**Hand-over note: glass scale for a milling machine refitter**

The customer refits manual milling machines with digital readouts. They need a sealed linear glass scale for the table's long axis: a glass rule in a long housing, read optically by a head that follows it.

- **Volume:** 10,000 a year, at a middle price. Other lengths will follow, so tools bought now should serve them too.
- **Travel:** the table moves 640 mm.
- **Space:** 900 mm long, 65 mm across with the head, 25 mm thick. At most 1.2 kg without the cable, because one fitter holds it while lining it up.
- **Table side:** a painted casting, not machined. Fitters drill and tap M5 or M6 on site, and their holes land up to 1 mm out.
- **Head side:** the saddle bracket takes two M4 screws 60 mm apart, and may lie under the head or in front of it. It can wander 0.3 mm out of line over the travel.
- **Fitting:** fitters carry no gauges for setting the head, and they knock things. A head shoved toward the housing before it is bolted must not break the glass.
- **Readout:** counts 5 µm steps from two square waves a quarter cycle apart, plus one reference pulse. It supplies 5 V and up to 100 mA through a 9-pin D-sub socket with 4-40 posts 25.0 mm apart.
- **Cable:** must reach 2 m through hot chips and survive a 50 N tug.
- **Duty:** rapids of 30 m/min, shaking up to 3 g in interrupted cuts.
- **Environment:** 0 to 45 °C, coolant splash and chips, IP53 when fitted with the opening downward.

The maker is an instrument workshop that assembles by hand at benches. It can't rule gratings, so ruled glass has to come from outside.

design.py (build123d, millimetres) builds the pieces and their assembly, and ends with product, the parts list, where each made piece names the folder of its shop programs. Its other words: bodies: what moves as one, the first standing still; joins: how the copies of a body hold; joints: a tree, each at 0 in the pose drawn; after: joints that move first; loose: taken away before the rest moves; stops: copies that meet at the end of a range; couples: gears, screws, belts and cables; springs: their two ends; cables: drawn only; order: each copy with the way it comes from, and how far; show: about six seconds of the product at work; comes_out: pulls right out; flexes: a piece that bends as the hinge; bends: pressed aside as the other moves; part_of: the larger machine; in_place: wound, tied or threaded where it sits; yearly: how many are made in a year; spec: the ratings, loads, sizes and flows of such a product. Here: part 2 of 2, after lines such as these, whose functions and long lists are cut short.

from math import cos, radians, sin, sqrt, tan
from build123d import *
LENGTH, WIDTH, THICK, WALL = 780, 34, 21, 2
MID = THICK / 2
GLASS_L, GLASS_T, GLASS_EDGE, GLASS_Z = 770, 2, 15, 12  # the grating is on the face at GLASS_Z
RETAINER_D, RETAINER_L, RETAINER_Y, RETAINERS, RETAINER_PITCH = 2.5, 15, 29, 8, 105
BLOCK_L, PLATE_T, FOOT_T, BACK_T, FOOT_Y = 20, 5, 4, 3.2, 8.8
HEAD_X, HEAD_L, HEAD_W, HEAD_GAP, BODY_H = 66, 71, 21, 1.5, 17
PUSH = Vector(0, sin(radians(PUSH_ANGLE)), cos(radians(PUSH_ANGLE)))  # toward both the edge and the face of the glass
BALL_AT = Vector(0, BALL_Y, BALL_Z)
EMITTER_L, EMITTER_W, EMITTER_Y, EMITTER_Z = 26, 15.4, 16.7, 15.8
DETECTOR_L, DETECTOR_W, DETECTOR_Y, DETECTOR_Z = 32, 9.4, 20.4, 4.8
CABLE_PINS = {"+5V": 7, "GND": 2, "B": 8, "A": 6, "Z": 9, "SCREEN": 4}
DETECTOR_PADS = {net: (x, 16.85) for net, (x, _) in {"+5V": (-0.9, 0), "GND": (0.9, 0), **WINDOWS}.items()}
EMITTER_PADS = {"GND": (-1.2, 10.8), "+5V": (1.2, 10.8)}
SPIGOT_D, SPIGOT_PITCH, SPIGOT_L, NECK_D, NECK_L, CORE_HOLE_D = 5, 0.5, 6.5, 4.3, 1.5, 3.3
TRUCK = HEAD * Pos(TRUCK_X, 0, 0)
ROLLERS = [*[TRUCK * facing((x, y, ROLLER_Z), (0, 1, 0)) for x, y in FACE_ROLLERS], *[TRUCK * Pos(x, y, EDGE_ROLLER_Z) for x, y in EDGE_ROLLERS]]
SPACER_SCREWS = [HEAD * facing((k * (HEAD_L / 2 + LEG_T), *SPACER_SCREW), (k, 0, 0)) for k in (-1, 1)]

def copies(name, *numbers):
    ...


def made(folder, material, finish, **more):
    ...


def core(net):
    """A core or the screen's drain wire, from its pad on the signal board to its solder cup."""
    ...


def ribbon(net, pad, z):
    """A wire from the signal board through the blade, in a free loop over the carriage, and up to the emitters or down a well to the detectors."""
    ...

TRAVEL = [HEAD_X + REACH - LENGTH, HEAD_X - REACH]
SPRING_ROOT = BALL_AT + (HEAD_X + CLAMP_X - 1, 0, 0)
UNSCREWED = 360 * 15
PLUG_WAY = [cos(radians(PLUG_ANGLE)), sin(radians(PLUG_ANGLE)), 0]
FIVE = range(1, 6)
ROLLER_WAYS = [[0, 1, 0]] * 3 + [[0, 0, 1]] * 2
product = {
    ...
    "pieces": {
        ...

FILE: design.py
        "Index grating": {"bought": "glass index grating 20.6 x 4.5 x 1, 20 um pitch, four phases and an unruled 50% grey field on the counting track, reference code in phase with A", "material": "glass", "finish": "clear"},
        "Coupling spring": made("coupling_spring", "stainless spring steel 301", "stainless steel", flexible=True),
        "Ball tip": {"bought": "drilled steel ball 3 mm", "material": "stainless steel 420", "finish": "steel"},
        "Clamp screw": {"bought": "ISO7045 M2x5"},
        "Wire seal": {"bought": "RTV silicone sealant, neutral cure", "material": "silicone", "finish": "white rubber"},
        "Left spacer": made("left_spacer", "ABS", "#cc2229 plastic", flexible=True),

        "Right spacer": made("right_spacer", "ABS", "#cc2229 plastic", flexible=True),
        "Spacer screw": {"bought": "ISO7045 M2x8"},
        "Head ferrule": made("head_ferrule", "brass C260", "nickel", threads=[{"male": True, "d": SPIGOT_D, "pitch": SPIGOT_PITCH, "from": [0, 0, -NECK_L], "to": [0, 0, -SPIGOT_L]}]),
        "Cable bush": made("cable_bush", "rubber NBR", "black rubber"),
        "Cable armour": {"bought": "interlocked stainless steel conduit 6.5 x 4.5, 2.5 m", "material": "stainless steel 304", "finish": "stainless steel", "grams": 110},
        "Plug ferrule": made("plug_ferrule", "brass C260", "nickel"),
        "Hood half": made("hood_half", "ABS", "nickel"),
        "Plug": {"bought": "D-sub plug DE-9 male, solder cups, 5 A", "finish": "nickel", "grams": 6},
        "Jack screw": {"bought": "captive D-sub jack screw 4-40 UNC x 9.5", "material": "steel", "finish": "nickel"},
        "Hood screw": {"bought": "ISO7045 M2x10"},
        "Hood nut": {"bought": "ISO4032 M2"},
    },
    # As on a mill's table, the head and its cable stand still and the scale travels.
    "bodies": {
        "head": ["Head body-1"],
        "scale": ["Housing-1", "Glass scale-1", "Left end block-1", "Right end block-1", *copies("Glass retainer", *range(1, RETAINERS + 1)),
                  *copies("Sealing lip", 1, 2), *copies("End screw", *range(1, 9))],
        "carriage": ["Carriage-1", "Ball tip-1", "Index grating-1", "Emitter board-1", "Detector board-1", *copies("Carriage screw", 1, 2, 3, 4),
                     *copies("Bearing pin", *FIVE), *copies("Bearing inner ring", *FIVE)],
        "left spacer": ["Left spacer-1"],
        "right spacer": ["Right spacer-1"],
        "left screw": ["Spacer screw-1"],
        "right screw": ["Spacer screw-2"],
        **{f"roller {n}": [f"Bearing outer ring-{n}"] for n in FIVE},
    },
    # The screws in metal and the head's ferrule also take thread lock, which is not listed
    "joins": [
        ["Glass scale-1", "Housing-1", "glue"],  # beads of elastic glue between the retainers
        *[[retainer, "Housing-1", "glue"] for retainer in copies("Glass retainer", *range(1, RETAINERS + 1))],
        *[[lip, "Housing-1", "glue"] for lip in copies("Sealing lip", 1, 2)],  # bonded at both ends, so that heat and cold strain it and leave its length alone
        *[[block, "Housing-1", "glue"] for block in ("Left end block-1", "Right end block-1")],  # a film of flange sealant, which also closes the lips' ends; the metal faces bear
        *[[f"Bearing pin-{n}", "Carriage-1", "glue"] for n in FIVE],  # epoxy; a jig holds the pins square and to depth until it has cured
        *[[f"Bearing inner ring-{n}", f"Bearing pin-{n}", "glue"] for n in FIVE],  # retaining compound
        *[[ferrule, "Cable armour-1", "crimp"] for ferrule in ("Head ferrule-1", "Plug ferrule-1")],
        ["Index grating-1", "Carriage-1", "glue"],
        ["Wire seal-1", "Head body-1", "glue"],
        ["Ball tip-1", "Coupling spring-1", "solder"],
    ],
    "joints": [
        # In use the machine's slide guides the travel and holds the head clear of the housing; that slide is not drawn
        {"name": "travel", "type": "slide", "on": "head", "moves": "scale", "at": [HEAD_X, GLASS_EDGE, GLASS_Z], "axis": [1, 0, 0], "range": TRAVEL},
        # The spring gives in every direction across the scale
        {"name": "float", "type": "hinge", "on": "head", "moves": "carriage", "at": list(SPRING_ROOT), "axis": list(PUSH.cross(Vector(1, 0, 0))), "range": [-1, 0], "flexes": "Coupling spring-1"},
        *[{"name": f"{side} spacer off", "type": "slide", "on": "head", "moves": f"{side} spacer", "at": [HEAD_X + k * HEAD_L / 2, 0, MID], "axis": [k, 0, 0], "range": [0, way_out],
           "loose": True, "after": {f"{side} screw out": UNSCREWED}} for side, k, way_out in (("left", -1, 480), ("right", 1, 700))],
        *[{"name": f"{side} screw out", "type": "screw", "on": "head", "moves": f"{side} screw", "at": list(place.position), "axis": [k, 0, 0], "pitch": 0.4, "range": [0, UNSCREWED],
           "comes_out": True} for side, k, place in zip(("left", "right"), (-1, 1), SPACER_SCREWS)],
        *[{"name": f"roll {n}", "type": "hinge", "on": "carriage", "moves": f"roller {n}", "at": list(place.position), "axis": way} for n, place, way in zip(FIVE, ROLLERS, ROLLER_WAYS)],
    ],
    "stops": [{"joint": "travel", "at": TRAVEL[0], "between": ["Head body-1", "Right end block-1"]},
              {"joint": "travel", "at": TRAVEL[1], "between": ["Head body-1", "Left end block-1"]}],
    "couples": [{"follows": f"roll {n}", "drive": "travel", "friction": True, "between": [f"Bearing outer ring-{n}", "Glass scale-1"]} for n in FIVE],
    "springs": [{"copy": "Coupling spring-1", "from": ["head", list(SPRING_ROOT)], "to": ["carriage", list(BALL_AT + TRUCK.position)]}],
    "bends": [*[[lip, "Head body-1"] for lip in copies("Sealing lip", 1, 2)], ["Left spacer-1", "Housing-1"], ["Right spacer-1", "Housing-1"]],
    "cables": [
        *[core(net) for net in CABLE_PINS],
        *[ribbon(net, pad, DETECTOR_Z) for net, pad in DETECTOR_PADS.items()],
        *[ribbon(net, pad, EMITTER_Z) for net, pad in EMITTER_PADS.items()],
    ],
    "order": [
        {"put": ["Housing-1"]},
        {"put": ["Glass scale-1"], "from": [-1, 0, 0], "travel": LENGTH},
        {"put": copies("Glass retainer", *range(1, RETAINERS + 1)), "from": [0, -1, 0], "travel": 35},
        {"put": ["Sealing lip-1"], "from": [-1, 0, 0], "travel": LENGTH},
        {"put": ["Sealing lip-2"], "from": [-1, 0, 0], "travel": LENGTH},
        {"group": "spring", "steps": [{"put": ["Coupling spring-1"]}, {"put": ["Ball tip-1"], "from": [-1, 0, 0], "travel": 5}]},
        {"group": "carriage", "steps": [
            {"put": ["Carriage-1"]},
            {"put": copies("Bearing pin", 1, 2, 3), "from": [0, 1, 0], "travel": 10},
            {"put": copies("Bearing pin", 4, 5), "from": [0, 0, 1], "travel": 10},
            *[{"put": [f"Bearing inner ring-{n}", f"Bearing outer ring-{n}"], "from": way, "travel": 10} for n, way in zip(FIVE, ROLLER_WAYS)],
            {"put": ["Index grating-1"], "from": [0, 0, 1], "travel": 10},
            {"put": ["Detector board-1"], "from": [0, 0, -1], "travel": 10},
            {"put": copies("Carriage screw", 3, 4), "from": [0, 0, -1], "travel": 10},
            {"put": ["Emitter board-1"], "from": [0, 0, 1], "travel": 10},
            {"put": copies("Carriage screw", 1, 2), "from": [0, 0, 1], "travel": 10},
            {"put": ["@spring"], "from": [0, 0, -1], "travel": 10}]},

        {"group": "reader", "steps": [
            {"put": ["Head body-1"]},
            # The sheath is threaded through ferrule and bush before the ferrule is tightened.
            {"put": ["Cable bush-1"], "from": [1, 0, 0], "travel": 15},
            {"put": ["Head ferrule-1"], "from": [1, 0, 0], "travel": 10},
            {"put": ["Cable armour-1"], "from": [1, 0, 0], "travel": 15},
            {"put": ["Signal board-1"], "from": [0, 0, 1], "travel": 15},
            {"put": copies("Board screw", 1, 2), "from": [0, 0, 1], "travel": 20},
            {"put": ["Wire seal-1"], "in_place": "poured"},
            {"put": ["@carriage"], "from": [0, 0, -1], "travel": 25},
            {"put": ["Clamp screw-1"], "from": [0, 0, -1], "travel": 10}]},
        # The carriage rolls in off a loading strip of the glass's section, which is butted against the glass in the free end of its channel.
        {"put": ["@reader"], "from": [-1, 0, 0], "travel": 120},
        {"put": ["Left end block-1"], "from": [-1, 0, 0], "travel": 10},
        {"put": copies("End screw", 1, 2, 3, 4), "from": [-1, 0, 0], "travel": 30},
        {"put": ["Right end block-1"], "from": [1, 0, 0], "travel": 10},
        {"put": copies("End screw", 5, 6, 7, 8), "from": [1, 0, 0], "travel": 30},
        {"put": ["Plug ferrule-1"], "from": [-v for v in PLUG_WAY], "travel": 15},
        {"group": "insert", "steps": [{"put": ["Plug-1"]}, {"put": copies("Jack screw", 1, 2), "from": PLUG_WAY, "travel": 12}]},
        {"put": ["Hood half-1"], "from": [0, 0, -1], "travel": 15},
        {"put": ["@insert"], "from": [0, 0, 1], "travel": 15},
        {"put": ["Hood half-2"], "from": [0, 0, 1], "travel": 15},
        {"put": ["Hood nut-1"], "from": [0, 0, -1], "travel": 10},
        {"put": ["Hood screw-1"], "from": [0, 0, 1], "travel": 15},
        {"put": ["Hood nut-2"], "from": [0, 0, 1], "travel": 10},
        {"put": ["Hood screw-2"], "from": [0, 0, -1], "travel": 15},
        # The trimmers are set now, before the lid goes on.
        {"put": ["Lid gasket-1"], "from": [0, 0, 1], "travel": 10},
        {"put": ["Lid-1"], "from": [0, 0, 1], "travel": 10},
        {"put": copies("Lid screw", 1, 2), "from": [0, 0, 1], "travel": 15},
        {"put": ["Left spacer-1"], "from": [-1, 0, 0], "travel": 60},
        {"put": ["Right spacer-1"], "from": [1, 0, 0], "travel": 700},
        {"put": ["Spacer screw-1"], "from": [-1, 0, 0], "travel": 10},
        {"put": ["Spacer screw-2"], "from": [1, 0, 0], "travel": 10},
    ],
    "show": [{"move": {"left screw out": UNSCREWED, "right screw out": UNSCREWED}, "seconds": 0.5}, {"move": {"left spacer off": 480, "right spacer off": 700}, "seconds": 1.2},
             {"light": True, "move": {"travel": -420}, "seconds": 2.5}, {"move": {"travel": 0}, "seconds": 2}],
    "spec": {"volts": 5, "watts": 0.4, "ip": 53, "celsius": [0, 45], "ambient": 45, "size": [LENGTH + 2 * BLOCK_L, None, THICK]},
}
